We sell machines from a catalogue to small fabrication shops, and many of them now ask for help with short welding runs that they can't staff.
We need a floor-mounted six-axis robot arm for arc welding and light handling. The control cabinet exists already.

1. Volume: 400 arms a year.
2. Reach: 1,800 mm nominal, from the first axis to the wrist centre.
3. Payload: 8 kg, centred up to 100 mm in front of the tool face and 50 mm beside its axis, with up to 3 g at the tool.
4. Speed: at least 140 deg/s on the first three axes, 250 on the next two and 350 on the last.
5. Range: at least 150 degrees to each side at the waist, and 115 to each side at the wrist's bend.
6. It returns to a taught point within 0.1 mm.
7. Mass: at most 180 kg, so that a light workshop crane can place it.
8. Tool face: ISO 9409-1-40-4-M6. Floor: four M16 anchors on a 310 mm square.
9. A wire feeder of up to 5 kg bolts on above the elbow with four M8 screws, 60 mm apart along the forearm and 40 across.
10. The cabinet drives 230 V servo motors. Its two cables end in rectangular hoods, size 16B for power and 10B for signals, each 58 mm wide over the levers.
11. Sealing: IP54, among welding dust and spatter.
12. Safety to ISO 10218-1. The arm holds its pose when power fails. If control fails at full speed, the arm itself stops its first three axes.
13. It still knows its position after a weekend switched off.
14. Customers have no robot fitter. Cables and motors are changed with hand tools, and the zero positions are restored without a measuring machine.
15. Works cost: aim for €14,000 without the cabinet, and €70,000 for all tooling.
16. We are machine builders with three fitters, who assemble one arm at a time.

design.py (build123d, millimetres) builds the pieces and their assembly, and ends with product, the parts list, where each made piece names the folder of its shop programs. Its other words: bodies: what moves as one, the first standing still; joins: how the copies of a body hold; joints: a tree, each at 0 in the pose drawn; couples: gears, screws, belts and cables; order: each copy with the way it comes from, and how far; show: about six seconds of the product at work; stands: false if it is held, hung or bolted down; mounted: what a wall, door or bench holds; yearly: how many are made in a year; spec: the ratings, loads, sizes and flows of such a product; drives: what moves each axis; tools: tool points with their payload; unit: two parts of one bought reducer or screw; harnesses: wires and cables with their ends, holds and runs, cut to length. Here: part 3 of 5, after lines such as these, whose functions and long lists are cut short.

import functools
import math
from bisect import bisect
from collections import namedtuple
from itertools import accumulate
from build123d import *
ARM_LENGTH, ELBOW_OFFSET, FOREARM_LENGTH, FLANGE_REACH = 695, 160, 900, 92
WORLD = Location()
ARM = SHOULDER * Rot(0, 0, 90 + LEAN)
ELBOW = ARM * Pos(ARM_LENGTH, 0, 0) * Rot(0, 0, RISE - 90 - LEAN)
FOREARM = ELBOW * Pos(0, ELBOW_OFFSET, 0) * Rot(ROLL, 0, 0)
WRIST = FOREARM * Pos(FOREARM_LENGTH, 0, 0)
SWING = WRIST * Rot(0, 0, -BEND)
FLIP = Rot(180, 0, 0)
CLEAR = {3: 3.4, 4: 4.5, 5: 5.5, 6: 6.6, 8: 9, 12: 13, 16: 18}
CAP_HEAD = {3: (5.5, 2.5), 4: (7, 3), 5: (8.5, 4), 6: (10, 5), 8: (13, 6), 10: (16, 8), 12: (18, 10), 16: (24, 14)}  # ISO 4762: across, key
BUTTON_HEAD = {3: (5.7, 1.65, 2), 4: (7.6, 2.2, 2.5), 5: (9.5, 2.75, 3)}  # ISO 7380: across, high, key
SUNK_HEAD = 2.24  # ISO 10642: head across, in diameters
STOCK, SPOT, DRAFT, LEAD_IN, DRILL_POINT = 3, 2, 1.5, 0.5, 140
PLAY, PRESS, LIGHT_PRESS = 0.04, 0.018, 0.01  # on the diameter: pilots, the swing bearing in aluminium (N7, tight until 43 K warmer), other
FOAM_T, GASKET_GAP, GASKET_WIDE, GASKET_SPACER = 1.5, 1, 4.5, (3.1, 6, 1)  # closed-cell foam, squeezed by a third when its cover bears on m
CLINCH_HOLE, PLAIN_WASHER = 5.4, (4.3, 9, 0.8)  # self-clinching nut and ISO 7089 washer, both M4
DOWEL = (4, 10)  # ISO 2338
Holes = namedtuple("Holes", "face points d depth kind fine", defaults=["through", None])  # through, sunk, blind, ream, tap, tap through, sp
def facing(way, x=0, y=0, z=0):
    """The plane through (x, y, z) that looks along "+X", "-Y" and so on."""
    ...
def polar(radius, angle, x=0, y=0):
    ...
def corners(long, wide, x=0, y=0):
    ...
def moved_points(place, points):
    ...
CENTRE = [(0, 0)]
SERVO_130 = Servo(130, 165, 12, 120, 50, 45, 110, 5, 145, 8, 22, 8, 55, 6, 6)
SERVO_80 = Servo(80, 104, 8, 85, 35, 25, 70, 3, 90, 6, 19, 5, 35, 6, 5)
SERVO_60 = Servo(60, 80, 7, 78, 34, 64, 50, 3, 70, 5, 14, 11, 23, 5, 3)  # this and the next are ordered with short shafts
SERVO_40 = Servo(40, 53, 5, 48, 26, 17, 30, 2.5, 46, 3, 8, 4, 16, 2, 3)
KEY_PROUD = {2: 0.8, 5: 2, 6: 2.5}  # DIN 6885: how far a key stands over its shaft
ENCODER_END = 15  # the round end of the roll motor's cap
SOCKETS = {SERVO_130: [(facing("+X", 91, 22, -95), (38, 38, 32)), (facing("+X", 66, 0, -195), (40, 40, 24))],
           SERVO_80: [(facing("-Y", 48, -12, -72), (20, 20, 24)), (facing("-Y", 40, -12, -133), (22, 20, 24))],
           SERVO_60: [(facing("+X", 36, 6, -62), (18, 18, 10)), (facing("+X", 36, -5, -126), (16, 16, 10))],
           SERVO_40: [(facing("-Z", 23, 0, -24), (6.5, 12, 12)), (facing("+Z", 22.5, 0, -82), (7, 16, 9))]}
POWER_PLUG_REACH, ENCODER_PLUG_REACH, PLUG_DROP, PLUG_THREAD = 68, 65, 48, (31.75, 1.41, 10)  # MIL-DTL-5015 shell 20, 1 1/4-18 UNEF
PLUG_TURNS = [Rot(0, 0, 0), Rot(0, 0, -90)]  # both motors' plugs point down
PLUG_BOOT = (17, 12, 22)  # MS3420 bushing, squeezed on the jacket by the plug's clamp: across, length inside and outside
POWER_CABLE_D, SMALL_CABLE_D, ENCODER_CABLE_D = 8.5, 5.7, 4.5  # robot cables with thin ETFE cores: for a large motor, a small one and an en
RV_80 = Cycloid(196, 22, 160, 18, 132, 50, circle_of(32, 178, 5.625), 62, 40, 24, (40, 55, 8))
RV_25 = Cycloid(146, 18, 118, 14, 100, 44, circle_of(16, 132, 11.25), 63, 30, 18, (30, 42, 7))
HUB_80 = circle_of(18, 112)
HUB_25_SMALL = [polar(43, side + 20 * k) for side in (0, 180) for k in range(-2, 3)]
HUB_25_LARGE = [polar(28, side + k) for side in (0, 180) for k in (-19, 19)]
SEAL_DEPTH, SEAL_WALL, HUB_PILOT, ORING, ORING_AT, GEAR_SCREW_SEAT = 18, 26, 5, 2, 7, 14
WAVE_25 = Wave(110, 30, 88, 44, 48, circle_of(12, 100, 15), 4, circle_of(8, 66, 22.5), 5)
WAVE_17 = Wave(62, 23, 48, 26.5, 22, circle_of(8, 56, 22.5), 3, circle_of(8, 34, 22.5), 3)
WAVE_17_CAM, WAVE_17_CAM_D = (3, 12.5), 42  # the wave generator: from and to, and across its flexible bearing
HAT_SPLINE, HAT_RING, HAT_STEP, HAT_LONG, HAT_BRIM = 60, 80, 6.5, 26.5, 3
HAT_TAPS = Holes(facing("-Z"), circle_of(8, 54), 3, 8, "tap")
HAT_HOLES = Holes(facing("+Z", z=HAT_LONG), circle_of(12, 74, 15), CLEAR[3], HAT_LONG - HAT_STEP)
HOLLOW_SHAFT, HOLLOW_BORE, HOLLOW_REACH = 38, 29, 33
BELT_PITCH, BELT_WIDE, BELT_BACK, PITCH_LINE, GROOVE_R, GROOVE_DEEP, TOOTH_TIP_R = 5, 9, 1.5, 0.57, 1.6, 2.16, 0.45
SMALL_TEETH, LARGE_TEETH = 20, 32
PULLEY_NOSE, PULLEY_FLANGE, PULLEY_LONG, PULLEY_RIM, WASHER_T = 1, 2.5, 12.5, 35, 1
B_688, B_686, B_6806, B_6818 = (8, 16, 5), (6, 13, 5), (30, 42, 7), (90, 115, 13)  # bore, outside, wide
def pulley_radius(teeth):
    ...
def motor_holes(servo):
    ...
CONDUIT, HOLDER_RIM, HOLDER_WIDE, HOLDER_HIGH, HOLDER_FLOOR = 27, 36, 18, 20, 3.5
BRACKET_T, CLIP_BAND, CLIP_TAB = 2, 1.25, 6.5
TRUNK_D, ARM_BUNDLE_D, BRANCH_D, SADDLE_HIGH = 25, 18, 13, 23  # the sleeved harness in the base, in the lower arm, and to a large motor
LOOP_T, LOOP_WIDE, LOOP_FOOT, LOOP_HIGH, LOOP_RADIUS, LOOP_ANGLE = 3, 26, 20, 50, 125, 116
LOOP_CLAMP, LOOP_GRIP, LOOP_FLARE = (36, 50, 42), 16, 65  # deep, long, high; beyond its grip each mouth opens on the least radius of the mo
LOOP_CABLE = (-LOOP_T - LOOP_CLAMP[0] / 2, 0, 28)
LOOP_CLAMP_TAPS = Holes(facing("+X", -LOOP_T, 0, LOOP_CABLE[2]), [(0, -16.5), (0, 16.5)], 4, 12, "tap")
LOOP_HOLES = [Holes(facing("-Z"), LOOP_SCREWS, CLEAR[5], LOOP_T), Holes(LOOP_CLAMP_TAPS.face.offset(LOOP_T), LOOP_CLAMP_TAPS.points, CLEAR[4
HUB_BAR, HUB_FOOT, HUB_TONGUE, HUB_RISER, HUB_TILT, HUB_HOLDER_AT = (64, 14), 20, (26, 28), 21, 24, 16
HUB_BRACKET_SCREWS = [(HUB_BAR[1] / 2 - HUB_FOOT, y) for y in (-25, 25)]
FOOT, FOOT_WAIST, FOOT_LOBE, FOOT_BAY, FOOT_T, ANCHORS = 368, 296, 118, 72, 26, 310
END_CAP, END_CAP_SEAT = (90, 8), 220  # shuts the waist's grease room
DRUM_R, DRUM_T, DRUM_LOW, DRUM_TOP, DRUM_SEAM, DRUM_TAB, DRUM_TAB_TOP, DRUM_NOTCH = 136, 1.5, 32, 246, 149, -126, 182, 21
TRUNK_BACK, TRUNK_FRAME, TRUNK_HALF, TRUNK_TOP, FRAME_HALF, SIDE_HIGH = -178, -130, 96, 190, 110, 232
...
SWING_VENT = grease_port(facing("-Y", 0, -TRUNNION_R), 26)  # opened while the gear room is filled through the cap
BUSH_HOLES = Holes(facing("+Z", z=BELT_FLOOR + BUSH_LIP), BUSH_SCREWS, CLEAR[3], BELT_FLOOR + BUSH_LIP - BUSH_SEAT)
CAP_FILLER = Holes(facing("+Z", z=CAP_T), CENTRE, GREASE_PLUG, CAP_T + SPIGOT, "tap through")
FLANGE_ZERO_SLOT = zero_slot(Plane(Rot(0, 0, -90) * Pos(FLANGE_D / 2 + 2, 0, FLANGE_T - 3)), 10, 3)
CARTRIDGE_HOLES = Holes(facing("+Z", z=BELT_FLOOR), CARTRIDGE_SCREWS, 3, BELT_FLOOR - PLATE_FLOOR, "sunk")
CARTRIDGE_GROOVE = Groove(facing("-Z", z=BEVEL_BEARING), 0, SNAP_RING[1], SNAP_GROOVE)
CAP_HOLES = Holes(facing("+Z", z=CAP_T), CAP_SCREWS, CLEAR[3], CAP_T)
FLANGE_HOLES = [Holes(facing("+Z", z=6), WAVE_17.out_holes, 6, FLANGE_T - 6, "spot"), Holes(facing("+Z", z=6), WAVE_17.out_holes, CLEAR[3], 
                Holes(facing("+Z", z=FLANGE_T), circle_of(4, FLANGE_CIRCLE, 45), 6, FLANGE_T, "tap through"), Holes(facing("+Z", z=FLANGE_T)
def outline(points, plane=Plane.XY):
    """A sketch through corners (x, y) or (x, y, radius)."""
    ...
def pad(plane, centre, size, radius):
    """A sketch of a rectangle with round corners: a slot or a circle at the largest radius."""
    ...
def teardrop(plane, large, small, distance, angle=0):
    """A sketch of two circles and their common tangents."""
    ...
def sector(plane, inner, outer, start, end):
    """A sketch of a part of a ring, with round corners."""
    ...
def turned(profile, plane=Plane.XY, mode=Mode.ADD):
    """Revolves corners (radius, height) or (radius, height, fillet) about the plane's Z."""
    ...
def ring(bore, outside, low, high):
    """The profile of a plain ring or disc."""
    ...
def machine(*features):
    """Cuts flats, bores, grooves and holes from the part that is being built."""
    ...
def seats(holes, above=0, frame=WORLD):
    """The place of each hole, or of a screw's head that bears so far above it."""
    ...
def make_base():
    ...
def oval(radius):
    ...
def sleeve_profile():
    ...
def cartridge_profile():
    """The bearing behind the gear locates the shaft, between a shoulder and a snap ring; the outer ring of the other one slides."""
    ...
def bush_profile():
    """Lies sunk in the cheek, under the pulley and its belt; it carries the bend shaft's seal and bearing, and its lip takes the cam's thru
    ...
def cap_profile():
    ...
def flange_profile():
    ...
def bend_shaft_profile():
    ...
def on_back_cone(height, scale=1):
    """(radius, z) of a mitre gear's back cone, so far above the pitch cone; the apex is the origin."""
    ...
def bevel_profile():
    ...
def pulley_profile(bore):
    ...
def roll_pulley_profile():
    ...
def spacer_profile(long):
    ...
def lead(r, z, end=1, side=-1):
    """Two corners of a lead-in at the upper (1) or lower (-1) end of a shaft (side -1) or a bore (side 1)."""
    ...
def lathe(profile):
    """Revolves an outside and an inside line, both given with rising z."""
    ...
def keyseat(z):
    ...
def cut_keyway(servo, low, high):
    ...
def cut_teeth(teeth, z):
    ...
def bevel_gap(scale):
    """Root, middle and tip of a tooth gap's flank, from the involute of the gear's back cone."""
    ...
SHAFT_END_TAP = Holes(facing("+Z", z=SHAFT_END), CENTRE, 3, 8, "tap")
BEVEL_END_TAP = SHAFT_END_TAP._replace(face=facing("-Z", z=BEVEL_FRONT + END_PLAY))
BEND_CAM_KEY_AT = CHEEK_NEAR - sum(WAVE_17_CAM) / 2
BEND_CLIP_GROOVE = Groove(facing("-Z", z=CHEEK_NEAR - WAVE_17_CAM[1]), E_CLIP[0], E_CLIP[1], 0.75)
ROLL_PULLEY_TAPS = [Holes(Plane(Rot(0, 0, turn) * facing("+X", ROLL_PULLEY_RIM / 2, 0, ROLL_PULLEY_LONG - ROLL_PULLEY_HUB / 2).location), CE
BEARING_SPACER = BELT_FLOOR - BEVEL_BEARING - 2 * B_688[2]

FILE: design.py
def make_sleeve():
    with BuildPart() as sleeve:
        lathe(sleeve_profile())
        machine(SLEEVE_TAPS, SLEEVE_HOLES, *SLEEVE_DOWELS)
    return sleeve.part


def make_bevel_cartridge():
    with BuildPart() as cartridge:
        lathe(cartridge_profile())
        machine(CARTRIDGE_GROOVE, CARTRIDGE_HOLES)
    return cartridge.part


def make_bearing_bush():
    with BuildPart() as bush:
        lathe(bush_profile())
        machine(BUSH_HOLES)
    return bush.part


def make_swing_cap():
    with BuildPart() as cap:
        lathe(cap_profile())
        machine(CAP_HOLES, CAP_FILLER)
    return cap.part


def make_tool_flange():  # ISO 9409-1-40-4-M6
    with BuildPart() as flange:
        lathe(flange_profile())
        machine(*FLANGE_HOLES, FLANGE_ZERO_SLOT)
    return flange.part


def make_bend_shaft():
    with BuildPart() as shaft:
        lathe(bend_shaft_profile())
        machine(keyseat(KEY_AT), keyseat(BEND_CAM_KEY_AT), BEND_CLIP_GROOVE, SHAFT_END_TAP)
    return shaft.part


def make_bevel_shaft():
    with BuildPart() as shaft:
        lathe(bevel_profile())
        machine(keyseat(KEY_AT), keyseat(BEVEL_KEY_AT), SHAFT_END_TAP, BEVEL_END_TAP)
    return shaft.part


def keyed_pulley(servo):
    with BuildPart() as pulley:
        lathe(pulley_profile(servo.shaft))
        cut_teeth(SMALL_TEETH, PULLEY_FLANGE)
        cut_keyway(servo, 0, PULLEY_LONG)
    return pulley.part


def make_wrist_pulley():
    return keyed_pulley(SERVO_40)


def make_motor_pulley():
    return keyed_pulley(SERVO_60)


def make_roll_pulley():
    with BuildPart() as pulley:
        lathe(roll_pulley_profile())
        cut_teeth(LARGE_TEETH, 0)
        machine(*ROLL_PULLEY_TAPS)
    return pulley.part


def make_bearing_spacer():
    with BuildPart() as spacer:
        lathe(spacer_profile(BEARING_SPACER))
    return spacer.part


def make_cam_spacer():
    with BuildPart() as spacer:
        lathe(spacer_profile(WAVE_17_CAM[0]))
    return spacer.part


# ================================================================ milled pieces
def make_roll_stop():
    with BuildPart() as stop:
        extrude(outline(ROLL_STOP_SIDE, Plane.YZ), ROLL_STOP_WIDE / 2, both=True)
        machine(*ROLL_STOP_HOLES)
    return stop.part


def make_stop_block():
    with BuildPart() as block:
        extrude(pad(Plane.XY, (0, 0), STOP_FOOT[:2], STOP_CORNER), STOP_FOOT[2])
        Box(STOP_FOOT[0], *STOP_POST, align=(Align.CENTER, Align.CENTER, Align.MIN))
        machine(*STOP_HOLES, STOP_BUFFER_TAP)
    return block.part


# ================================================================ sheet pieces
LOOP_PATH = [(-LOOP_FOOT, LOOP_T / 2), (-LOOP_T / 2, LOOP_T / 2), (-LOOP_T / 2, LOOP_HIGH)]
HUB_PATH = [(-HUB_FOOT, BRACKET_T / 2), (0, BRACKET_T / 2), (0, HUB_RISER), polar(HUB_TONGUE[1], -HUB_TILT, 0, HUB_RISER)]
HUB_HOLDER = Pos(0, 0, HUB_RISER) * Rot(0, HUB_TILT, 0) * Pos(HUB_HOLDER_AT, 0, BRACKET_T / 2)
ENTRY_PATH = [(ENTRY_LOW, ENTRY_T / 2), (ENTRY_KNEE, ENTRY_T / 2), polar(ENTRY_TAB[1], -ENTRY_ANGLE, ENTRY_KNEE, ENTRY_T / 2)]
ENTRY_HOLDER = Pos(ENTRY_HOLDER_AT[0], ENTRY_KNEE, ENTRY_T / 2) * Rot(-ENTRY_ANGLE, 0, 0) * Pos(0, ENTRY_HOLDER_AT[1], ENTRY_T / 2) * Rot(0, 0, 70)
LID_NUT_HOLES = Holes(facing("+Z", z=LID_T), [p for socket in (POWER_SOCKET, SIGNAL_SOCKET) for p in moved_points(Pos(socket.at), socket.screws)], CLINCH_HOLE, LID_T)
PLATE_HOLES = Holes(facing("+Z", z=PLATE[2]), PLATE_SCREWS, 4, PLATE[2], "sunk")
MOTOR_PLATE_T = BELT_FLOOR - PLATE_FLOOR
MOTOR_PLATE_TAPS = Holes(facing("+Z", z=MOTOR_PLATE_T), motor_holes(SERVO_40), 3, MOTOR_PLATE_T, "tap through")
STANDOFF_D = 4.2  # blind self-clinching standoffs, whose knurled heads sink flush into the sheet
LID_STANDOFF_HOLES = Holes(facing("+Z", *BOARD_AT, LID_T), BOARD_SCREWS, STANDOFF_D, LID_T)
LID_EARTH_HOLE = Holes(facing("+Z", *LID_EARTH, LID_T), CENTRE, EARTH_POST[1], LID_T)
HUB_NUT_HOLE, ENTRY_NUT_HOLE = (Holes(Plane(place), CENTRE, CLINCH_HOLE, t) for place, t in ((HUB_HOLDER, BRACKET_T), (ENTRY_HOLDER, ENTRY_T)))
BELT_NUT_HOLE = Holes(facing("+Z", z=COVER_T), CENTRE, CLINCH_HOLE, COVER_T)


def bent_line(points, thickness, plane):
    """The middle line of a bent strip, whose inside radius is one thickness."""
    with BuildLine(plane) as line:
        FilletPolyline(*points, radius=1.5 * thickness)
    return line.wire()


def strip(line, plane, thickness, low, high, mode=Mode.ADD):
    """Sweeps a strip along its middle line; it lies from low to high along the plane's Z."""
    across = Plane(line @ 0, x_dir=plane.z_dir, z_dir=line % 0)
    return sweep(outline(corners(high - low, thickness, (low + high) / 2), across), line, mode=mode)


def blank(face, thickness):
    return extrude(face, thickness, dir=(0, 0, 1))


def pierced(face, *groups):
    """A sketch less groups of round holes: (points, diameter)."""
    with BuildSketch() as sketch:
        add(face)
        for points, d in groups:
            with Locations(*points):
                Circle(d / 2, mode=Mode.SUBTRACT)
    return sketch.sketch


def annulus(bore, outside):
    return pierced(pad(Plane.XY, (0, 0), (outside, outside), outside / 2), (CENTRE, bore))


def drum_line():
    """A drum cover from above: seam flange, rolled shell, rear tab."""
    r, start, end = DRUM_R - DRUM_T / 2, 6, 129

    def on_tangent(angle, y):
        return ((r - y * math.sin(math.radians(angle))) / math.cos(math.radians(angle)), y)

    front, rear = on_tangent(start, DRUM_T / 2), on_tangent(end, TRUNK_HALF + DRUM_T / 2)
    with BuildLine() as line:
        FilletPolyline((DRUM_SEAM, front[1]), front, polar(r, start), radius=1.5 * DRUM_T)
        CenterArc((0, 0), r, start, end - start)
        FilletPolyline(polar(r, end), rear, (DRUM_TAB, rear[1]), radius=1.5 * DRUM_T)
    return line.wire()


def make_left_drum_cover():
    with BuildPart() as cover:
        strip(drum_line(), Plane.XY, DRUM_T, DRUM_LOW, DRUM_TOP)
        with Locations((DRUM_TAB + DRUM_NOTCH, TRUNK_HALF, DRUM_TAB_TOP)):
            Box(40, 10, 100, align=(Align.MAX, Align.CENTER, Align.MIN), mode=Mode.SUBTRACT)
        machine(Holes(facing("-Y", DRUM_SCREW_X, TRUNK_HALF), [(0, z) for z in DRUM_SCREW_Z], CLEAR[5], DRUM_T),
                Holes(facing("-Y", SEAM_SCREW_X), [(0, z) for z in SEAM_SCREW_Z], CLEAR[4], DRUM_T))
    return cover.part


def make_right_drum_cover():
    with BuildPart() as cover:
        mirror(make_left_drum_cover(), Plane.XZ)
    return cover.part


def make_liner(liner, *ports):
    with BuildPart() as shell:
        with BuildSketch(Plane.XZ), Locations((liner.radius, liner.low)):
            Rectangle(liner.thickness, liner.high - liner.low, align=Align.MIN)
        revolve(axis=Axis.Z, revolution_arc=liner.sweep)
        machine(*ports)
    return shell.part


def floor_liner_face():
    return sector(Plane.XY, *FLOOR_LINER)


def lid_face():
    with BuildSketch() as sketch:
        add(pierced(pad(Plane.XY, (0, 0), LID_SIZE, BOX_LID_SEAT.radius), (LID_SCREWS, CLEAR[4])))
        for socket in (POWER_SOCKET, SIGNAL_SOCKET):
            with Locations(socket.at):
                RectangleRounded(*socket.cut, 1, mode=Mode.SUBTRACT)
    return sketch.sketch


def make_box_lid():
    with BuildPart() as lid:
        blank(lid_face(), LID_T)
        machine(LID_NUT_HOLES, LID_STANDOFF_HOLES, LID_EARTH_HOLE)
    return lid.part


def lid_gasket_face():
    with BuildSketch() as sketch:
        RectangleRounded(BOX_REBATE[0] - 0.4, BOX_REBATE[1] - 0.4, BOX_GASKET_SEAT.radius)
        RectangleRounded(*BOX_ROOM, 8, mode=Mode.SUBTRACT)
    return sketch.sketch


def make_lid_gasket():
    with BuildPart() as gasket:
        blank(lid_gasket_face(), FOAM_T)
    return gasket.part


def make_battery_board():
    with BuildPart() as board:
        blank(pierced(outline(corners(*BOARD[:2])), (BOARD_SCREWS, 3.2), (CELL_PEGS, 2.65)), BOARD[2])
    return board.part


def make_loop_bracket():
    with BuildPart() as bracket:
        strip(bent_line(LOOP_PATH, LOOP_T, Plane.XZ), Plane.XZ, LOOP_T, -LOOP_WIDE / 2, LOOP_WIDE / 2)
        machine(*LOOP_HOLES)
    return bracket.part


def make_hub_bracket():
    with BuildPart() as bracket:
        strip(bent_line(HUB_PATH, BRACKET_T, Plane.XZ), Plane.XZ, BRACKET_T, -HUB_TONGUE[0] / 2, HUB_TONGUE[0] / 2)
        blank(pad(Plane.XY, (HUB_BRACKET_SCREWS[0][0], 0), HUB_BAR[::-1], 2), BRACKET_T)
        machine(Holes(facing("+Z", z=BRACKET_T), HUB_BRACKET_SCREWS, CLEAR[5], BRACKET_T), HUB_NUT_HOLE)
    return bracket.part


def make_entry_bracket():
    with BuildPart() as bracket:
        strip(bent_line(ENTRY_PATH, ENTRY_T, Plane.YZ), Plane.YZ, ENTRY_T, ENTRY_TO - ENTRY_TAB[0], ENTRY_TO)
        blank(outline([(ENTRY_FROM, ENTRY_LOW, 2), (ENTRY_TO, ENTRY_LOW), (ENTRY_TO, ENTRY_TOP), (ENTRY_FROM, ENTRY_TOP, 2)]), ENTRY_T)
        machine(Holes(facing("+Z", z=ENTRY_T), ENTRY_SCREWS, CLEAR[5], ENTRY_T), ENTRY_NUT_HOLE)
    return bracket.part


def clamp_plate_face():
    return pad(Plane.XY, (0, 0), PLATE[1::-1], PLATE[1] / 2)


def make_clamp_plate():
    with BuildPart() as plate:
        blank(clamp_plate_face(), PLATE[2])
        machine(PLATE_HOLES)
    return plate.part


def rear_cover_face():
    return pierced(pad(Plane.XY, (0, 0), (2 * CHAMBER_R, 2 * CHAMBER_R), CHAMBER_R), (ELBOW_REAR_TAPS.points, CLEAR[4]))


def rear_gasket_face():
    d = ELBOW_GASKET_SEAT.size[0] - 0.4
    return pierced(pad(Plane.XY, (0, 0), (d, d), d / 2), (CENTRE, CHAMBER_BORE))


def make_rear_cover():
    with BuildPart() as cover:
        blank(rear_cover_face(), COVER_T)
    return cover.part


def make_rear_gasket():
    with BuildPart() as gasket:
        blank(rear_gasket_face(), FOAM_T)
    return gasket.part


def hatch_cover_face(size, taps):
    return pierced(pad(Plane.XY, (0, 0), size, 8), (taps.points, CLEAR[taps.d]))


def make_belt_cover():  # it also carries the clip of the elbow's cables
    with BuildPart() as cover:
        blank(hatch_cover_face(BELT_COVER, ELBOW_BELT_TAPS), COVER_T)
        machine(BELT_NUT_HOLE)
    return cover.part


def hatch_gasket_face(window, rebate):
    with BuildSketch() as sketch:
        RectangleRounded(rebate.size[0] - 0.4, rebate.size[1] - 0.4, rebate.radius)
        RectangleRounded(*window.size, window.radius, mode=Mode.SUBTRACT)
    return sketch.sketch


def shoulder_plate_face():
    with BuildSketch() as sketch:
        Circle(SHOULDER_PLATE[0] / 2)
    return pierced(sketch.sketch, (CENTRE, SHOULDER_PLATE[1]), (HUB_80, CLEAR[8]))


def elbow_plate_face():
    with BuildSketch() as sketch:
        Circle(ELBOW_PLATE[0] / 2)
        Rectangle(ELBOW_PLATE[0] + 2, ELBOW_PLATE[2], mode=Mode.INTERSECT)
    return pierced(sketch.sketch, (CENTRE, ELBOW_PLATE[1]), (HUB_25_SMALL, CLEAR[6]), (HUB_25_LARGE, CLEAR[8]))


def wire_bridge_face():
    nose, tail = BRIDGE_WIDE / 2, BRIDGE_LONG - BRIDGE_WIDE / 2
    return pierced(outline([(-nose, -nose, nose - 1), (tail, -nose, 4), (tail, nose, 4), (-nose, nose, nose - 1)]), (CENTRE, GROMMET_HOLE), (BRIDGE_SCREWS, CLEAR[4]))


def duct_disc_face():  # centres the duct, and lies shut in between forearm tube and sleeve
    return annulus(DUCT_D + 0.1, TUBE_PILOT - DUCT_PLAY)


def slot_grommet_face():  # a little larger than its slot; it is threaded on the three branches before their plugs are fitted
    return pierced(pad(Plane.XY, (0, 0), [s + 0.6 for s in CABLE_SLOT], CABLE_SLOT[0]), *[([(0, y)], d) for y, d in SLOT_HOLES.values()])


def drum_seal_face(wide=LINER_T + DRUM_T):  # along one cover, as far as the side of the rear wall
    with BuildSketch() as sketch:
        add(annulus(2 * LINER_R, 2 * (LINER_R + wide)))
        Rectangle(DISC_R, 2 * TRUNK_HALF, align=(Align.MAX, Align.CENTER), mode=Mode.SUBTRACT)
        split(bisect_by=Plane.ZX)
    return sketch.sketch


def rear_seal_face():  # along the rear wall
    with BuildSketch() as sketch:
        add(annulus(2 * LINER_R, 2 * DRUM_R))
        Rectangle(DISC_R, 2 * TRUNK_HALF, align=(Align.MAX, Align.CENTER), mode=Mode.INTERSECT)
    return sketch.sketch


def make_flat(face, thickness):
    with BuildPart() as flat:
        blank(face, thickness)
    return flat.part


def wrist_cover_face():
    return pierced(oval(OVAL_R), (OVAL_SCREWS, CLEAR[3]))


def wrist_gasket_face():
    with BuildSketch() as sketch:
        add(pierced(oval(OVAL_R), (OVAL_SCREWS, GASKET_SPACER[1])))
        add(oval(BELT_ROOM_R - 1), mode=Mode.SUBTRACT)
    return sketch.sketch


def make_wrist_cover():
    with BuildPart() as cover:
        blank(wrist_cover_face(), OVAL_T)
    return cover.part


def make_wrist_gasket():
    with BuildPart() as gasket:
        blank(wrist_gasket_face(), FOAM_T)
    return gasket.part


def motor_plate_face():
    with BuildSketch() as sketch:
        with Locations(((MOTOR_PLATE_LONG - MOTOR_PLATE_BACK) / 2, 0)):
            Rectangle(MOTOR_PLATE_LONG + MOTOR_PLATE_BACK, MOTOR_PLATE_WIDE)
        fillet(sketch.vertices().group_by(Axis.X)[0], MOTOR_PLATE_WIDE / 2 - 1)
        fillet(sketch.vertices().group_by(Axis.X)[-1], 4)
        Circle(SERVO_40.pilot / 2 + 0.15, mode=Mode.SUBTRACT)
        with Locations(*MOTOR_PLATE_SCREWS):
            SlotCenterToCenter(TENSION, CLEAR[4], mode=Mode.SUBTRACT)
    return sketch.sketch


def make_motor_plate():  # its slots tension the belt
    with BuildPart() as plate:
        blank(motor_plate_face(), MOTOR_PLATE_T)
        machine(MOTOR_PLATE_TAPS)
    return plate.part


def pulley_washer_face():
    return pierced(pad(Plane.XY, (0, 0), (PULLEY_RIM, PULLEY_RIM), PULLEY_RIM / 2), (CENTRE, CLEAR[3]))


def make_pulley_washer():  # holds a pulley on, and is its second flange
    with BuildPart() as washer:
        blank(pulley_washer_face(), WASHER_T)
    return washer.part


# ================================================================ bought units: mounting faces as sold, insides
def motor_section(servo, z, relieved):
    with BuildSketch(Plane.XY.offset(z)) as sketch:
        Rectangle(servo.frame, servo.frame)
        Circle(servo.corner / 2, mode=Mode.INTERSECT)
        if relieved:
            with PolarLocations(servo.circle / 2 + servo.screw, 4, 45):
                Circle(2.1 * servo.screw, mode=Mode.SUBTRACT)
    return sketch.sketch


def add_socket(servo, which):
    mouth, (wide, high, deep) = SOCKETS[servo][which]
    extrude(pad(mouth, (0, 0), (wide, high), 2), deep, dir=-mouth.z_dir)
    if servo is SERVO_130:
        turned(ring(25, PLUG_THREAD[0], 0, PLUG_THREAD[2]), mouth)


def journal(servo):
    return servo.shaft / 2 + 1.2


def make_stator(servo):
    r, room = journal(servo) + 0.03, servo.frame / 4 + 0.5
    with BuildPart() as stator:
        extrude(motor_section(servo, 0, False), -servo.flange)
        extrude(motor_section(servo, 0, True), -servo.stator)
        turned([(0, 0), ((servo.pilot - PLAY) / 2, 0), *lead((servo.pilot - PLAY) / 2, servo.pilot_h), (0, servo.pilot_h)])
        add_socket(servo, 0)
        turned([(0, servo.pilot_h), (r, servo.pilot_h), (r, -servo.flange), (room, -servo.flange), (room, servo.flange - servo.stator), (r, servo.flange - servo.stator),
                (r, -servo.stator), (0, -servo.stator)], mode=Mode.SUBTRACT)
        machine(Holes(Plane.XY, motor_holes(servo), CLEAR[servo.screw], servo.flange))
    return stator.part


def rotor_tap(servo):
    return Holes(facing("+Z", z=servo.reach), CENTRE, servo.end_screw, 3 * servo.end_screw, "tap")


def make_rotor(servo):
    r, pack, tail = journal(servo), servo.frame / 4, -servo.stator - servo.brake - servo.encoder / 2
    with BuildPart() as rotor:
        turned([(0, tail), (r, tail), (r, servo.flange - servo.stator + 0.1), (pack, servo.flange - servo.stator + 0.1), (pack, -servo.flange - 0.1), (r, -servo.flange - 0.1),
                (r, servo.shoulder), (servo.shaft / 2, servo.shoulder), *lead(servo.shaft / 2, servo.reach), (0, servo.reach)])
        extrude(pad(facing("+X"), (0, (servo.shoulder + servo.reach) / 2), (servo.key, servo.reach - servo.shoulder - 3), servo.key / 2), servo.shaft / 2 + KEY_PROUD[servo.key])
        machine(rotor_tap(servo))
    return rotor.part


def make_brake(servo):
    with BuildPart() as brake:
        extrude(motor_section(servo, -servo.stator, True), -servo.brake)
        chamfer(brake.edges().filter_by(Plane.XY), servo.frame / 100)
        turned(ring(0, 2 * journal(servo) + 1, -servo.stator - servo.brake, -servo.stator), mode=Mode.SUBTRACT)
    return brake.part


def make_encoder(servo):
    z, wide = -servo.stator - servo.brake, servo.frame * (0.8 if servo.frame > 60 else 0.96)
    with BuildPart() as encoder:
        with BuildSketch(Plane.XY.offset(z)) as section:
            Rectangle(wide, wide)
            chamfer(section.vertices(), wide / 3.8)
        if servo is SERVO_60:  # a fluted cap with a round end
            extrude(amount=ENCODER_END - servo.encoder)
            with BuildSketch(Plane.XY.offset(z - 5)), PolarLocations(wide / 2, 4), GridLocations(0, 18, 1, 2):
                Circle(2)
            extrude(amount=-servo.encoder, mode=Mode.SUBTRACT)
            turned([(0, z - servo.encoder), (wide / 2 - 0.5, z - servo.encoder, 3), (wide / 2 - 0.5, z - servo.encoder + ENCODER_END), (0, z - servo.encoder + ENCODER_END)])
        else:
            extrude(amount=-servo.encoder)
            fillet(encoder.edges().group_by(Axis.Z)[0], wide / 14)
        if servo is SERVO_130:  # the cap's round foot
            turned([(0, z), (servo.frame / 2 - 3, z), (servo.frame / 2 - 3, z - 7, 2), (0, z - 7)])
            extrude(motor_section(servo, z, True), -servo.encoder, mode=Mode.INTERSECT)
        add_socket(servo, 1)
        turned(ring(0, 2 * journal(servo) + 1, z - servo.encoder / 2 - 1, z), mode=Mode.SUBTRACT)
    return encoder.part


def make_angled_plug(reach):  # MS3108
    with BuildPart() as plug:
        turned([(0, 1), (17, 1), (17, 5), (18.5, 6), (18.5, 14), (17, 15), (18.5, 16), (18.5, 24), (14, 26), (14, 30), (16.5, 31), (16.5, 39), (14, 40), (14, reach - 15), (0, reach - 15)])
        revolve(pad(Plane.XY.offset(reach - 15), (0, 0), (28, 28), 14), Axis((0, 15, reach - 15), (-1, 0, 0)), 90)
        turned([(0, 15), (14, 15), (14, 26), (16.5, 27), (16.5, 36), (11, 38), (11, PLUG_DROP), (0, PLUG_DROP)], facing("+Y", z=reach))
        extrude(pad(facing("+Y", 0, PLUG_DROP - 8, reach), (0, 0), (12, 38), 3), 7)
        turned(ring(0, PLUG_THREAD[0], 0, PLUG_THREAD[2]), mode=Mode.SUBTRACT)
        turned(ring(0, PLUG_BOOT[0], PLUG_DROP - PLUG_BOOT[1], PLUG_DROP), facing("+Y", z=reach), Mode.SUBTRACT)
    return plug.part


def race(gear, play):
    """The line between a cycloidal reducer's case and its carrier."""
    r = gear.carrier / 2 + play
    return [(r, -gear.back), (r, -4 - play), (r + 5, -4 - play), (r + 5, gear.flange + 4 + play), (r, gear.flange + 4 + play)]


def make_cycloid_case(gear):
    r, groove, top = (gear.pilot - PLAY) / 2, gear.pilot / 2 - 0.8 * ORING, gear.out - HUB_PILOT - 3
    with BuildPart() as case:
        turned([*lead(r, -gear.back, -1), (r, -ORING_AT - 1.4), (groove, -ORING_AT - 1.4), (groove, 1.4 - ORING_AT), (r, 1.4 - ORING_AT), (r, 0), *lead(gear.rim / 2, 0, -1),
                *lead(gear.rim / 2, gear.flange), (r, gear.flange), *lead(r, top), (gear.carrier / 2 + 0.04, top), *race(gear, 0.04)[::-1]])
        machine(Holes(facing("-Z"), gear.case_holes, CLEAR[6], gear.flange))
    return case.part


def carrier_taps(gear):
    face = facing("+Z", z=gear.out)
    return [Holes(face, points, m, 17, "tap") for points, m in ([(HUB_80, 8)] if gear is RV_80 else [(HUB_25_SMALL, 6), (HUB_25_LARGE, 8)])]


def make_cycloid_carrier(gear):
    with BuildPart() as carrier:
        turned([*race(gear, -PLAY / 2), *lead((gear.carrier - PLAY) / 2, gear.out), (gear.gear / 2 + 0.5, gear.out),
                (gear.gear / 2 + 0.5, 2), (gear.sleeve / 2 + 1.5, 2), (gear.sleeve / 2 + 1.5, -gear.back)])
        machine(*carrier_taps(gear))
    return carrier.part


def make_input_gear(gear, servo):
    end, seat = gear.motor_gap + gear.out - 11, servo.reach + GEAR_SCREW_SEAT
    with BuildPart() as pinion:
        turned([*lead(gear.sleeve / 2, servo.shoulder, -1), (gear.sleeve / 2, servo.reach + 3), (gear.sleeve / 2 - 1.5, servo.reach + 6), (gear.gear / 2, servo.reach + 6), *lead(gear.gear / 2, end),
                (servo.end_screw, end), (servo.end_screw, seat), (CLEAR[servo.end_screw] / 2, seat), (CLEAR[servo.end_screw] / 2, servo.reach + 1),
                (servo.shaft / 2, servo.reach + 1), (servo.shaft / 2, servo.shoulder)])
        cut_keyway(servo, servo.shoulder, servo.reach)
    return pinion.part


def wave_race(wave, play):
    """The line of a strain wave unit's crossed roller bearing."""
    r = wave.output / 2 + play
    return [(r, 3 - 4 * play), (r, wave.case - 7 - play), (r + 1.5, wave.case - 7 - play), (r + 1.5, wave.case - 3 + play), (r, wave.case - 3 + play)]


def make_wave_case(wave):
    """The hollow unit is shut on its input side; the flat one is open there, and is centred by its rim."""
    r, room, eye = (wave.rim - PLAY) / 2, wave.output / 2 + 0.04, HOLLOW_SHAFT / 2 + 0.04
    mouth = [(room, 2.5), (eye, 2.5), (eye, 0)] if wave is WAVE_25 else [(room, 0)]
    with BuildPart() as case:
        turned([*mouth, *lead(r, 0, -1), *lead(r, wave.case), (room, wave.case), *wave_race(wave, 0.04)[:0:-1]])
        machine(Holes(facing("-Z"), wave.case_holes, CLEAR[wave.case_screw], wave.case))
    return case.part


def wave_taps(wave):
    return Holes(facing("+Z", z=wave.out), wave.out_holes, wave.out_screw, 2 * wave.out_screw + 2, "tap")


def make_wave_output(wave):
    floor, cup = wave.out - SPIGOT - 0.5, WAVE_17_CAM_D / 2 + 0.3
    room = [(15, floor), (15, 37), (HOLLOW_SHAFT / 2 + 0.5, 37), (HOLLOW_SHAFT / 2 + 0.5, 16), (31, 16), (31, 3)] if wave is WAVE_25 else [(6, floor), (6, 16), (cup, 16), (cup, 3)]
    with BuildPart() as output:
        turned([((wave.output - PLAY) / 2, 3), *wave_race(wave, -PLAY / 2)[1:], *lead((wave.output - PLAY) / 2, wave.out), (wave.recess / 2, wave.out), (wave.recess / 2, floor), *room])
        machine(wave_taps(wave))
    return output.part


def hat_race(play):
    """The line of the hat unit's crossed roller bearing."""
    r = HAT_SPLINE / 2 + play
    return [(r, 13 - play), (r + 2, 13 - play), (r + 2, 19 + play), (r, 19 + play)]

def make_hat_case():
    r, bore, end = (HAT_SPLINE - PLAY) / 2, WAVE_17_CAM_D / 2 + 1.6, HAT_LONG - HAT_BRIM - 0.5
    with BuildPart() as case:
        turned([(bore, 0), *lead(r, 0, -1), *hat_race(-PLAY / 2), (r, end), (bore, end)])
        machine(HAT_TAPS)
    return case.part


def make_hat_output():
    r, eye, cup, brim = (HAT_RING - PLAY) / 2, HAT_SPLINE / 2 + PLAY, WAVE_17_CAM_D / 2 + 0.3, HAT_LONG - HAT_BRIM
    with BuildPart() as output:
        turned([(eye, HAT_STEP), (r, HAT_STEP), *lead(r, HAT_LONG), (cup, HAT_LONG), (cup, WAVE_17_CAM[0]), (cup + 1, WAVE_17_CAM[0]), (cup + 1, brim), (eye, brim), *hat_race(PLAY)[::-1]])
        machine(HAT_HOLES)
    return output.part


def make_hollow_generator():
    with BuildPart() as generator:
        turned(ring(HOLLOW_BORE, HOLLOW_SHAFT - PLAY / 2, -HOLLOW_REACH, 36))
        turned(ring(HOLLOW_BORE, 61, 2.6, 15.9))
    return generator.part


def make_wave_generator():
    with BuildPart() as generator:
        turned(ring(B_688[0], WAVE_17_CAM_D, *WAVE_17_CAM))
        cut_keyway(SERVO_40, *WAVE_17_CAM)
    return generator.part


def make_mitre_gear(hand):
    """Its teeth follow a spiral of one angle from toe to heel; hand is 1 or -1."""
    sections = []
    for scale in (0.62, 0.74, 0.86, 0.98, 1.1):
        flank = bevel_gap(scale)
        other = [Vector(p.X, -p.Y, p.Z) for p in flank]
        gap = Wire([Edge.make_three_point_arc(*flank), Edge.make_line(flank[2], other[2]), Edge.make_three_point_arc(*other[::-1]), Edge.make_line(other[0], flank[0])])
        sections.append(Rot(0, 0, hand * math.degrees(math.sqrt(2) * math.tan(math.radians(BEVEL_SPIRAL)) * math.log(scale))) * Face(gap))
    toe, heel, bore, hub = on_back_cone(ADDENDUM, BEVEL_TOE), on_back_cone(ADDENDUM), B_688[0] / 2, BEVEL_HUB / 2
    with BuildPart() as gear:
        turned([(bore, BEVEL_FRONT), (sum(toe) - BEVEL_FRONT, BEVEL_FRONT), toe, heel, (hub, sum(heel) - hub), (hub, BEVEL_BACK), (bore, BEVEL_BACK)])
        gap = loft(sections, mode=Mode.PRIVATE)
        with PolarLocations(0, BEVEL_TEETH):
            add(gap, mode=Mode.SUBTRACT)
        cut_keyway(SERVO_40, BEVEL_FRONT, BEVEL_BACK)
    return gear.part


def make_belt(teeth, centres):
    """A toothed belt from a pulley at the origin to a small one along X; the teeth are drawn on the free spans."""
    large, small = pulley_radius(teeth), pulley_radius(SMALL_TEETH)
    tangent = math.degrees(math.acos((large - small) / centres))
    span = [polar(step, tangent - 90, *polar(large - 0.5, tangent)) for step in range(15, centres - 12, BELT_PITCH)]
    with BuildPart() as belt:
        with BuildSketch():
            add(teardrop(Plane.XY, large + BELT_BACK, small + BELT_BACK, centres))
            add(teardrop(Plane.XY, large, small, centres), mode=Mode.SUBTRACT)
            with Locations(*[(x, s * y) for x, y in span for s in (1, -1)]):
                Circle(1.5)
        extrude(amount=BELT_WIDE)
    return belt.part


def make_bearing_ring(size, outer):
    bore, outside, wide = size
    play, seat = 0.03 * outer, (outside if outer else bore) / 2
    land, track = (bore / 2 + share * (outside - bore) + play for share in (0.16, 0.3))
    low, high = 0.35 * wide - play, 0.65 * wide + play
    with BuildPart() as part:
        turned([(seat, 0), (land, 0), (land, low), (track, low), (track, high), (land, high), (land, wide), (seat, wide)])
        chamfer(part.edges().filter_by(GeomType.CIRCLE).group_by(SortBy.RADIUS)[-outer], 0.2)
    return part.part


def make_lip_seal(size):
    r, rim, wide = size[0] / 2, size[1] / 2, size[2]
    wall = min(1.5, (rim - r) / 4)
    with BuildPart() as seal:
        turned([(rim, 0), (rim, wide), (r + wall / 2, wide), (r, wide / 2), (r, wide / 4), (r + 1.4 * wall, wide / 4), (r + 1.7 * wall, wide - wall), (rim - wall, wide - wall), (rim - wall, 0)])
    return seal.part


def make_o_ring(gear):
    with BuildPart() as o_ring:
        Torus(gear.pilot / 2 - 0.3 * ORING, ORING / 2)
    return o_ring.part


def make_hub_o_ring(bore):
    with BuildPart() as o_ring:
        Torus((bore + ORING) / 2, ORING / 2)
    return o_ring.part


def make_end_cap():
    r, high = END_CAP[0] / 2, END_CAP[1]
    with BuildPart() as cap:
        turned([(0, 0), (r, 0), (r, high), (r - 2, high), (r - 2, 2), (0, 2)])
    return cap.part


def make_e_clip():  # DIN 6799
    with BuildPart() as clip:
        turned(ring(E_CLIP[0], E_CLIP[1], 0, E_CLIP[2]))
        Box(E_CLIP[1], 5.26, 2 * E_CLIP[2], align=(Align.MIN, Align.CENTER, Align.CENTER), mode=Mode.SUBTRACT)
    return clip.part


def make_snap_ring():  # drawn as it sits in its groove
    with BuildPart() as snap_ring:
        turned(ring(*SNAP_RING[:2], 0, SNAP_RING[2]))
        Box(SNAP_RING[1], SNAP_GAP, 2 * SNAP_RING[2], align=(Align.MIN, Align.CENTER, Align.CENTER), mode=Mode.SUBTRACT)
    return snap_ring.part


def make_conduit_holder():
    with BuildPart() as holder:
        turned(ring(0, HOLDER_RIM, -HOLDER_WIDE / 2, HOLDER_WIDE / 2), facing("+X", z=HOLDER_HIGH))
        extrude(pad(Plane.XY, (0, 0), (HOLDER_WIDE, 24), 2), 12)
        extrude(pad(Plane.XY.offset(HOLDER_HIGH - 4), (0, 0), (HOLDER_WIDE - 4, HOLDER_RIM + 6), 2), 8)
        turned(ring(0, CONDUIT, -HOLDER_WIDE, HOLDER_WIDE), facing("+X", z=HOLDER_HIGH), Mode.SUBTRACT)
        machine(Holes(facing("+Z", z=HOLDER_FLOOR), CENTRE, 8.2, HOLDER_RIM + 5, "spot"), Holes(facing("-Z"), CENTRE, CLEAR[4], HOLDER_FLOOR))
    return holder.part


def make_arm_clamp():  # the screws of a clamp plate draw it over the harness, against the inside of the arm
    with BuildPart() as clamp:
        blank(pad(Plane.XY, (0, 0), (HOLDER_WIDE, HOLDER_RIM), 2), SADDLE_HIGH)
        extrude(pad(Plane.YZ, (0, 0), (ARM_BUNDLE_D, 2 * ARM_BUNDLE_D), ARM_BUNDLE_D / 2), HOLDER_WIDE, both=True, mode=Mode.SUBTRACT)
        machine(ARM_CLAMP_TAPS)
    return clamp.part


def make_loop_clamp():  # two halves, drawn shut as one piece
    r, grip, end = TRUNK_D / 2, LOOP_GRIP / 2, LOOP_CLAMP[1] / 2
    mouth = r + LOOP_FLARE - math.sqrt(LOOP_FLARE ** 2 - (end - grip) ** 2)
    with BuildPart() as clamp:
        extrude(pad(facing("+Y", *LOOP_CABLE), (0, 0), LOOP_CLAMP[::2], 2), end, both=True)
        with BuildSketch(facing("+Z", *LOOP_CABLE)):
            with BuildLine():
                Polyline((mouth, end), (0, end), (0, -end), (mouth, -end))
                Line((r, -grip), (r, grip))
                for side in (1, -1):
                    TangentArc((r, side * grip), (mouth, side * end), tangent=(0, side))
            make_face()
        revolve(axis=Axis(LOOP_CABLE, (0, 1, 0)), mode=Mode.SUBTRACT)
        machine(LOOP_CLAMP_TAPS)
    return clamp.part


def make_cable_gland():  # its seal closes on the jacket; it is drawn at the motor cable's size
    with BuildPart() as gland:
        turned([(0, -8), (6, -8), (6, 5.5), (8.35, 5.5), (8.35, 16, 5), (6, 22), (0, 22)])
        extrude(hexagon(0, 15), 3.5)
        turned(ring(0, SMALL_CABLE_D, -8, 22), mode=Mode.SUBTRACT)
    return gland.part


def make_plug_boot(cable):
    d, inside, outside = PLUG_BOOT
    with BuildPart() as boot:
        turned([(cable / 2, -inside), (d / 2, -inside), (d / 2, 4), (cable / 2 + 2, outside, 1), (cable / 2, outside)])
    return boot.part


def clip_eye(bore):
    return (0, CLIP_TAB + bore / 2, bore / 2 + CLIP_BAND + 0.25)


def make_cable_clip(bore):
    eye = facing("+X", *clip_eye(bore))
    with BuildPart() as clip:
        blank(pierced(pad(Plane.XY, (0, 3), (10, 16), 2), (CENTRE, CLEAR[4])), HOLDER_FLOOR)
        turned(ring(0, bore + 2 * CLIP_BAND, -5, 5), eye)
        turned(ring(0, bore, -5, 5), eye, Mode.SUBTRACT)
    return clip.part


def make_grommet(hole, bore=GROMMET_BORE):  # drawn as it sits, squeezed into its hole
    with BuildPart() as grommet:
        turned([(bore / 2, -9), (hole / 2, -9), (hole / 2, 0), (hole / 2 + 3, 0), (hole / 2 + 3, 3, 2), (bore / 2, 3, 1)])
    return grommet.part


def make_buffer(size, screw_at=0):
    with BuildPart() as buffer:
        blank(pad(Plane.XY, (0, 0), size[:2], 2), size[2])
        machine(Holes(facing("+Z", screw_at, 0, BUFFER_GRIP), CENTRE, 8, size[2], "spot"), Holes(facing("-Z", screw_at), CENTRE, CLEAR[4], BUFFER_GRIP))
    return buffer.part


def socket_face(socket):
    return pierced(pad(Plane.XY, (0, 0), socket.flange, 4), (socket.screws, CLEAR[4]))


def make_socket_gasket(socket):
    with BuildPart() as gasket:
        blank(socket_face(socket), SOCKET_GASKET)
        extrude(pad(Plane.XY, (0, 0), socket.cut, 1), SOCKET_GASKET, mode=Mode.SUBTRACT)
    return gasket.part


def make_socket_housing(socket):
    with BuildPart() as housing:
        blank(socket_face(socket), SOCKET_FLANGE)
        blank(pad(Plane.XY, (0, 0), socket.hood, 5), SOCKET_HIGH)
        for side in (1, -1):
            turned(ring(0, 6, -24.5, 24.5), facing("+X", 0, side * (socket.hood[1] / 2 - 14.5), SOCKET_HIGH / 2 + 2))
        extrude(pad(Plane.XY, (0, 0), socket.insert, 2), SOCKET_HIGH, mode=Mode.SUBTRACT)
        extrude(pad(Plane.XY, (0, 0), socket.ears, 2), INSERT_EARS, mode=Mode.SUBTRACT)
    return housing.part


def make_socket_insert(socket):
    with BuildPart() as insert:
        extrude(pad(Plane.XY.offset(-INSERT_BACK), (0, 0), socket.insert, 2), INSERT_BACK + SOCKET_HIGH - 2)
        extrude(pad(Plane.XY, (0, 0), socket.ears, 2), INSERT_EARS)
        with BuildSketch(Plane.XY.offset(SOCKET_HIGH - 2)), GridLocations(*[0.8 * size / count for size, count in zip(socket.insert, socket.contacts)], *socket.contacts):
            Circle(1.2)
        extrude(amount=-8, mode=Mode.SUBTRACT)
    return insert.part


def make_key():  # DIN 6885 A
    with BuildPart() as key:
        extrude(pad(Plane.XY, (0, 0), KEY[::-1], KEY[1] / 2), KEY[1])
    return key.part


def make_dowel():
    with BuildPart() as dowel:
        turned(ring(0, DOWEL[0], 0, DOWEL[1]))
        chamfer(dowel.edges().filter_by(GeomType.CIRCLE), 0.4)
    return dowel.part


def make_ring(bore, outside, high):
    with BuildPart() as part:
        turned(ring(bore, outside, 0, high))
    return part.part


def hexagon(z, key):
    with BuildSketch(Plane.XY.offset(z)) as sketch:
        RegularPolygon(key / 2, 6, major_radius=False)
    return sketch.sketch


def make_clinch_nut():
    with BuildPart() as nut:
        turned([(2, -0.9), (CLINCH_HOLE / 2, -0.9), (CLINCH_HOLE / 2, 0), (3.95, 0), (3.95, 2), (2, 2)])
    return nut.part


def make_nut():  # ISO 4032 M4
    with BuildPart() as nut:
        extrude(pierced(hexagon(0, 7), (CENTRE, 4)), 3.2)
    return nut.part


@functools.cache
def make_screw(name):
    """A socket screw by its standard name; the origin lies under the head, or at the top of a sunk or headless screw."""
    standard, size = name.split(" M")
    m, long = map(int, size.split("x"))
    if standard == "ISO4762":
        (d, key), top = CAP_HEAD[m], m
        head = [(m / 2, 0), (d / 2, 0), (d / 2, 0.9 * m), (d / 2 - 0.1 * m, m)]
    elif standard == "ISO7380":
        d, top, key = BUTTON_HEAD[m]
        head = [(m / 2, 0), (d / 2, 0), (d / 2, 0.2 * top), (0.42 * d, 0.6 * top), (0.65 * key, top)]
    elif standard == "ISO10642":
        top, key = 0, BUTTON_HEAD[m][2]
        head = [(m / 2, m / 2 * (1 - SUNK_HEAD)), (m / 2 * SUNK_HEAD, 0)]
    else:
        top, key, head = 0, m / 2, [(m / 2, 0)]
    with BuildPart() as screw:
        turned([(0, -long), (m / 2 - 0.4, -long), (m / 2, 0.4 - long), *head, (0, top)])
        extrude(hexagon(top, key), -0.4 * m, mode=Mode.SUBTRACT)
    return screw.part


# ================================================================ places of the units
def along_roll(station, frame=FOREARM):
    return frame * facing("+X", station).location


WAIST_REDUCER, SHOULDER_REDUCER, ELBOW_REDUCER = WAIST_GEAR.location, SHOULDER_GEAR.location, ELBOW * ELBOW_GEAR.location
WAIST_MOTOR, SHOULDER_MOTOR = (place * Pos(0, 0, -RV_80.motor_gap) * Rot(0, 0, 180) for place in (WAIST_REDUCER, SHOULDER_REDUCER))
ELBOW_MOTOR_AT = ELBOW_REDUCER * Pos(0, 0, -RV_25.motor_gap) * Rot(0, 0, 90)
BARREL = ELBOW * Pos(0, ELBOW_OFFSET, 0)
ROLL_REDUCER = along_roll(ROLL_GEAR_SEAT, BARREL)
ROLL_MOTOR = ELBOW * facing("+X", ROLL_MOTOR_SEAT, ROLL_MOTOR_Y, ROLL_MOTOR_Z).location * Rot(0, 0, -90)
ROLL_PULLEY = along_roll(ROLL_MOTOR_SEAT + SERVO_60.shoulder + PULLEY_FLANGE, BARREL)
BEND_MOTOR, TWIST_MOTOR = WRIST * BEND_PLATE * Rot(0, 0, 90), WRIST * TWIST_PLATE * Rot(0, 0, 90)
BEND_REDUCER = WRIST * Pos(0, 0, CHEEK_NEAR) * FLIP
CROSS, SPINDLE = WRIST * FLIP, along_roll(0, SWING)
CROSS_BEVEL, SPINDLE_BEVEL = SWING * FLIP, SPINDLE * Rot(0, 0, 180 / BEVEL_TEETH)
TWIST_REDUCER = SPINDLE * Pos(0, 0, BELT_FLOOR)
FLANGE = TWIST_REDUCER * Pos(0, 0, WAVE_17.out)
LARGE_MOTORS, WRIST_MOTORS = [WAIST_MOTOR, SHOULDER_MOTOR], [BEND_MOTOR, TWIST_MOTOR]
MOTOR_PULLEY = ROLL_MOTOR * Pos(0, 0, SERVO_60.shoulder)
WRIST_PULLEYS = [BEND_MOTOR * Pos(0, 0, SERVO_40.shoulder), WRIST * Pos(0, 0, BELT_FLOOR), TWIST_MOTOR * Pos(0, 0, SERVO_40.shoulder), CROSS_BEVEL * Pos(0, 0, BELT_FLOOR)]
BEVELS = [CROSS_BEVEL, SPINDLE_BEVEL]
SHAFT_ENDS = [place * Pos(0, 0, PULLEY_LONG) for place in [*WRIST_PULLEYS, MOTOR_PULLEY, TWIST_REDUCER]] + [place * Pos(0, 0, BEVEL_FRONT) * FLIP for place in BEVELS]
SHAFT_BEARINGS = [frame * Pos(0, 0, z) for frame in (CROSS, SPINDLE) for z in (BEVEL_BEARING, BELT_FLOOR - B_688[2])] + [WRIST * Pos(0, 0, BELT_FLOOR - B_688[2])]
KEYS = [frame * keyseat(z).face.location for frame, z in zip([*BEVELS, WRIST, WRIST, *BEVELS], [KEY_AT] * 3 + [BEND_CAM_KEY_AT] + [BEVEL_KEY_AT] * 2)]
HUB_RINGS = [frame * groove.face.offset(ORING / 2).location for frame, groove in zip((WORLD, ARM, ARM), (BASE_RING_GROOVE, *ARM_RING_GROOVES))]
BUFFERS = [ARM * taps.face.location for taps in ARM_BUFFER_TAPS]
DOWELS = [along_roll(station - DOWEL[1] / 2) * Pos(circle / 2, 0) for station, circle in ((TUBE_FROM, ROOT_CIRCLE), (SLEEVE_FROM, COUPLING_CIRCLE), (FORK_FROM, FORK_CIRCLE))]
ROLL_STOP = along_roll(ROOT_FROM) * ROOT_STOP_SEAT.face.location
BRIDGE = ELBOW * ELBOW_BRIDGE_SEAT.face.location
BRIDGE_GROMMET, GLANDS, LOOP_ENDS = BRIDGE * Pos(0, 0, COVER_T), seats(ELBOW_GLAND_TAPS, 0, ELBOW), [BASE_LOOP, TURRET_LOOP]
BELT_HATCH, MOTOR_HATCH = ELBOW * ELBOW_BELT_PAD.face.location, WRIST * FORK_HATCH_PAD.face.location
CLIPS = [TURRET_CLIP, BELT_HATCH * Pos(0, 0, COVER_T) * Rot(0, 0, -15)]
WAIST_BUFFERS = [STOP * STOP_BUFFER_TAP.face.location, STOP * STOP_BUFFER_TAP.face.offset(-STOP_POST[0]).location * FLIP]
POWER_PLUGS, ENCODER_PLUGS = ([motor * mouth.location * turn for motor, turn in zip(LARGE_MOTORS, PLUG_TURNS)] for mouth, _ in SOCKETS[SERVO_130])
POWER_BOOTS, ENCODER_BOOTS = ([plug * facing("+Y", 0, PLUG_DROP, reach).location for plug in plugs] for plugs, reach in ((POWER_PLUGS, POWER_PLUG_REACH), (ENCODER_PLUGS, ENCODER_PLUG_REACH)))
ENTRY = ELBOW * Pos(0, 0, ENTRY_SEAT)
HOLDERS = [TURRET_HOLDER, ARM * SHOULDER_BRACKET * HUB_HOLDER, ARM * ELBOW_BRACKET * HUB_HOLDER, ENTRY * ENTRY_HOLDER, ELBOW * ELBOW_HOLDER_PAD.face.location * Rot(0, 0, 105)]
ARM_CLAMPS = [ARM * Pos(x, y, ARM_OUT - ARM_WALL) * FLIP for x, y in PLATE_AT]
WRIST_GROMMET = along_roll(FORK_FROM - SLEEVE_FLOOR) * FLIP
LID_SOCKETS = [LID.location * Pos(*socket.at, LID_T + SOCKET_SEAT) for socket in (POWER_SOCKET, SIGNAL_SOCKET)]
EARTH_SEATS = [*seats(BASE_EARTH_TAP), seats(LID_EARTH_HOLE, -EARTH_POST[2], LID.location)[0] * FLIP, *seats(ARM_EARTH_TAP, 0, ARM)]
CLINCH_NUTS = [place * FLIP for holes, frame in ((LID_NUT_HOLES, LID.location), (HUB_NUT_HOLE, ARM * SHOULDER_BRACKET), (HUB_NUT_HOLE, ARM * ELBOW_BRACKET), (ENTRY_NUT_HOLE, ENTRY), (BELT_NUT_HOLE, BELT_HATCH))
               for place in seats(holes, -holes.depth, frame)]
BOARD_PLACE = LID.location * Pos(*BOARD_AT, LID_T - STANDOFF) * FLIP
ON_BELT = Pos(0, 0, PULLEY_FLANGE + 0.5)
SEAM = Holes(facing("-Y", SEAM_SCREW_X), [(0, z) for z in SEAM_SCREW_Z], CLEAR[4], DRUM_T)
ORANGE, BLACK, DARK_STEEL = "#f08a0c paint", "#232326 paint", "blackened steel"

# Each kind of screw: its standard name, finish and places. Cap screws are class 12.9. All but the earth screws are set with
# medium threadlocker, which also seals the grease plugs and the threads that run through a wall.
SCREWS = {
    "Anchor screw": (f"ISO4762 M16x{FOOT_T - SPOT}", DARK_STEEL, seats(BASE_ANCHOR_SPOTS)),  # the length that lies in the floor is left off
    "Bonding screw": ("ISO4762 M8x12", "zinc steel", seats(BASE_BOND_TAP, BOND_WASHER[2])),
    "Hub screw": ("ISO4762 M8x35", ORANGE, [p * FLIP for p in seats(BASE_HUB, -BASE_HUB.depth)] + seats(ARM_HUB_HOLES[0], HUB_PLATE_T, ARM) + seats(ARM_HUB_HOLES[2], HUB_PLATE_T, ARM)),
    "Case screw": ("ISO4762 M6x35", ORANGE, seats(TURRET_WAIST_CASE[1], RV_80.flange) + seats(TURRET_SHOULDER_CASE[1], RV_80.flange)),
    "Elbow screw": ("ISO4762 M6x30", ORANGE, seats(ELBOW_CASE[1], RV_25.flange, ELBOW) + seats(ARM_HUB_HOLES[1], HUB_PLATE_T, ARM)),
    "Large motor screw": ("ISO4762 M8x25", DARK_STEEL, seats(TURRET_WAIST_MOTOR[1], SERVO_130.flange) + seats(TURRET_SHOULDER_MOTOR[1], SERVO_130.flange)),
    "Elbow motor screw": ("ISO4762 M6x18", DARK_STEEL, seats(ELBOW_MOTOR[1], SERVO_80.flange, ELBOW)),
    "Roll motor screw": ("ISO4762 M4x16", DARK_STEEL, seats(ELBOW_ROLL_MOTOR[1], SERVO_60.flange + PLAIN_WASHER[2], ELBOW)),
    "Wrist motor screw": ("ISO4762 M3x8", DARK_STEEL, [motor * Pos(x, y, -SERVO_40.flange) * FLIP for motor in WRIST_MOTORS for x, y in motor_holes(SERVO_40)]),
    "Large gear screw": ("ISO4762 M6x25", DARK_STEEL, [motor * Pos(0, 0, SERVO_130.reach + GEAR_SCREW_SEAT) for motor in LARGE_MOTORS]),
    "Elbow gear screw": ("ISO4762 M5x25", DARK_STEEL, [ELBOW_MOTOR_AT * Pos(0, 0, SERVO_80.reach + GEAR_SCREW_SEAT)]),
    "Grease plug": ("ISO4026 M8x8", DARK_STEEL, [p for port, frame in (
        (BASE_GREASE_OUT[0], WORLD), *[(port[0], WORLD) for port in TURRET_GREASE_IN], (ELBOW_GREASE_IN[0], ELBOW), (SWING_VENT[0], SWING)) for p in seats(port, 0, frame)]),
    "Centre plug": ("ISO4026 M8x8", ORANGE, seats(ARM_GREASE_OUT, 0, ARM) + seats(CAP_FILLER, 0, SWING * SWING_REAR.face.location)),
    "Buffer screw": ("ISO7380 M4x16", DARK_STEEL, [place * Pos(0, 0, BUFFER_GRIP) for place in BUFFERS]),
    "Stop screw": ("ISO4762 M12x30", DARK_STEEL, seats(BASE_STOP_TAPS, STOP_GRIP)),
    "Waist buffer screw": ("ISO7380 M4x12", "zinc steel", [place * Pos(WAIST_BUFFER_SCREW, 0, BUFFER_GRIP) for place in WAIST_BUFFERS]),
    "Loop clamp screw": ("ISO7380 M4x12", "zinc steel", [p for place in LOOP_ENDS for p in seats(LOOP_CLAMP_TAPS, LOOP_T, place)]),
    "Bracket screw": ("ISO7380 M5x10", "zinc steel", seats(BASE_LOOP_TAPS, LOOP_T) + seats(TURRET_LOOP_TAPS, LOOP_T) + [p for taps in ARM_BRACKET_TAPS for p in seats(taps, BRACKET_T, ARM)]),
    "Entry screw": ("ISO7380 M5x12", DARK_STEEL, seats(ELBOW_ENTRY_TAPS, ENTRY_T, ELBOW)),
    "Holder screw": ("ISO7380 M4x10", DARK_STEEL, [place * Pos(0, 0, HOLDER_FLOOR) for place in [*HOLDERS, *CLIPS]]),
    "Plate screw": ("ISO10642 M4x25", DARK_STEEL, [p for holes in ARM_PAD_HOLES for p in seats(holes, PLATE[2] - 0.1, ARM)]),
    "Box screw": ("ISO4762 M5x25", "zinc steel", seats(BASE_BOX_TAPS, BOX_RIM)),
    "Earth screw": ("ISO4762 M5x10", "zinc steel", [place * Pos(0, 0, LOCK_WASHER[2]) for place in EARTH_SEATS]),
    "Lid screw": ("ISO7380 M4x8", DARK_STEEL, seats(BOX_TAPS, LID_T, BOX.location)),
    "Socket screw": ("ISO7380 M4x10", DARK_STEEL, seats(LID_NUT_HOLES, SOCKET_SEAT + SOCKET_FLANGE, LID.location)),
    "Board screw": ("ISO7380 M3x6", "zinc steel", [BOARD_PLACE * Pos(x, y, BOARD[2]) for x, y in BOARD_SCREWS]),
    "Drum screw": ("ISO7380 M4x8", DARK_STEEL, [p for taps in [*BASE_SIDE_TAPS, SEAM] for p in seats(taps, DRUM_T)]),
    "Rear cover screw": ("ISO7380 M4x12", ORANGE, seats(ELBOW_REAR_TAPS, COVER_T, ELBOW)),
    "Belt cover screw": ("ISO7380 M4x12", ORANGE, seats(ELBOW_BELT_TAPS, COVER_T, ELBOW)),
    "Bridge screw": ("ISO7380 M4x10", DARK_STEEL, seats(ELBOW_BRIDGE_TAPS, COVER_T, ELBOW)),
    "Roll case screw": ("ISO4762 M4x40", DARK_STEEL, seats(ELBOW_ROLL_TAPS, WAVE_25.case, ELBOW)),

    "Set screw": ("ISO4026 M4x8", DARK_STEEL, [p for tap in ROLL_PULLEY_TAPS for p in seats(tap, 0, ROLL_PULLEY)]),
    "Root screw": ("ISO4762 M5x55", DARK_STEEL, seats(SHAFT_HOLES, ROOT_FLOOR, along_roll(SHAFT_FROM))),
    "Roll stop screw": ("ISO4762 M8x25", DARK_STEEL, seats(ROOT_STOP_TAPS, ROLL_STOP_GRIP, along_roll(ROOT_FROM))),
    "Tube screw": ("ISO4762 M6x20", ORANGE, seats(ROOT_TAPS, TUBE_FLANGE, along_roll(ROOT_FROM))),
    "Coupling screw": ("ISO4762 M5x30", ORANGE, seats(SLEEVE_TAPS, COUPLING_T, along_roll(SLEEVE_FROM))),
    "Fork screw": ("ISO4762 M5x16", DARK_STEEL, seats(FORK_NECK[1], SLEEVE_FLOOR, WRIST)),
    "Tension screw": ("ISO7380 M4x10", DARK_STEEL, [p for taps in FORK_PLATE_TAPS for p in seats(taps, MOTOR_PLATE_T, WRIST)]),
    "Wrist gear screw": ("ISO4762 M3x12", DARK_STEEL, seats(FLANGE_HOLES[1], 0, FLANGE)),
    "Bend ring screw": ("ISO4762 M3x25", DARK_STEEL, seats(SWING_RING_TAPS, HAT_HOLES.depth, SWING)),
    "Bend case screw": ("ISO10642 M3x12", DARK_STEEL, seats(FORK_GEAR_HOLES, -0.1, WRIST)),
    "Bush screw": ("ISO7380 M3x6", DARK_STEEL, seats(BUSH_HOLES, 0, WRIST)),
    "Hatch screw": ("ISO4762 M3x8", ORANGE, seats(FORK_HATCH_TAPS, OVAL_T, WRIST)),
    "Twist case screw": ("ISO4762 M3x30", DARK_STEEL, seats(SWING_GEAR_TAPS, WAVE_17.case, SWING)),
    "Cartridge screw": ("ISO10642 M3x10", DARK_STEEL, seats(CARTRIDGE_HOLES, -0.1, CROSS) + seats(CARTRIDGE_HOLES, -0.1, SPINDLE)),
    "Cap screw": ("ISO4762 M3x10", ORANGE, seats(CAP_HOLES, 0, SWING * SWING_REAR.face.location)),
    "End screw": ("ISO7380 M3x8", DARK_STEEL, [place * Pos(0, 0, WASHER_T) for place in SHAFT_ENDS]),
    "Cover screw": ("ISO7380 M3x10", DARK_STEEL, [p for taps in FORK_COVER_TAPS for p in seats(taps, GASKET_GAP + OVAL_T, WRIST)]),
}


def at_each(places, piece):
    return [place * piece for place in places]


def screws(name):
    standard, _, places = SCREWS[name]
    return at_each(places, make_screw(standard))


if __name__ == "__main__":
    assembly = Compound(children=[
        WORLD * make_base(),  # Base-1
        WORLD * make_left_drum_cover(),  # Left drum cover-1
        WORLD * make_right_drum_cover(),  # Right drum cover-1
        *at_each([Rot(0, 0, LINER_GAP), Rot(0, 0, -LINER_GAP - LINER_SWEEP)], make_liner(DRUM_LINER)),  # Drum liner
        Rot(0, 0, 180 - REAR_LINER.sweep / 2) * make_liner(REAR_LINER),  # Rear liner-1
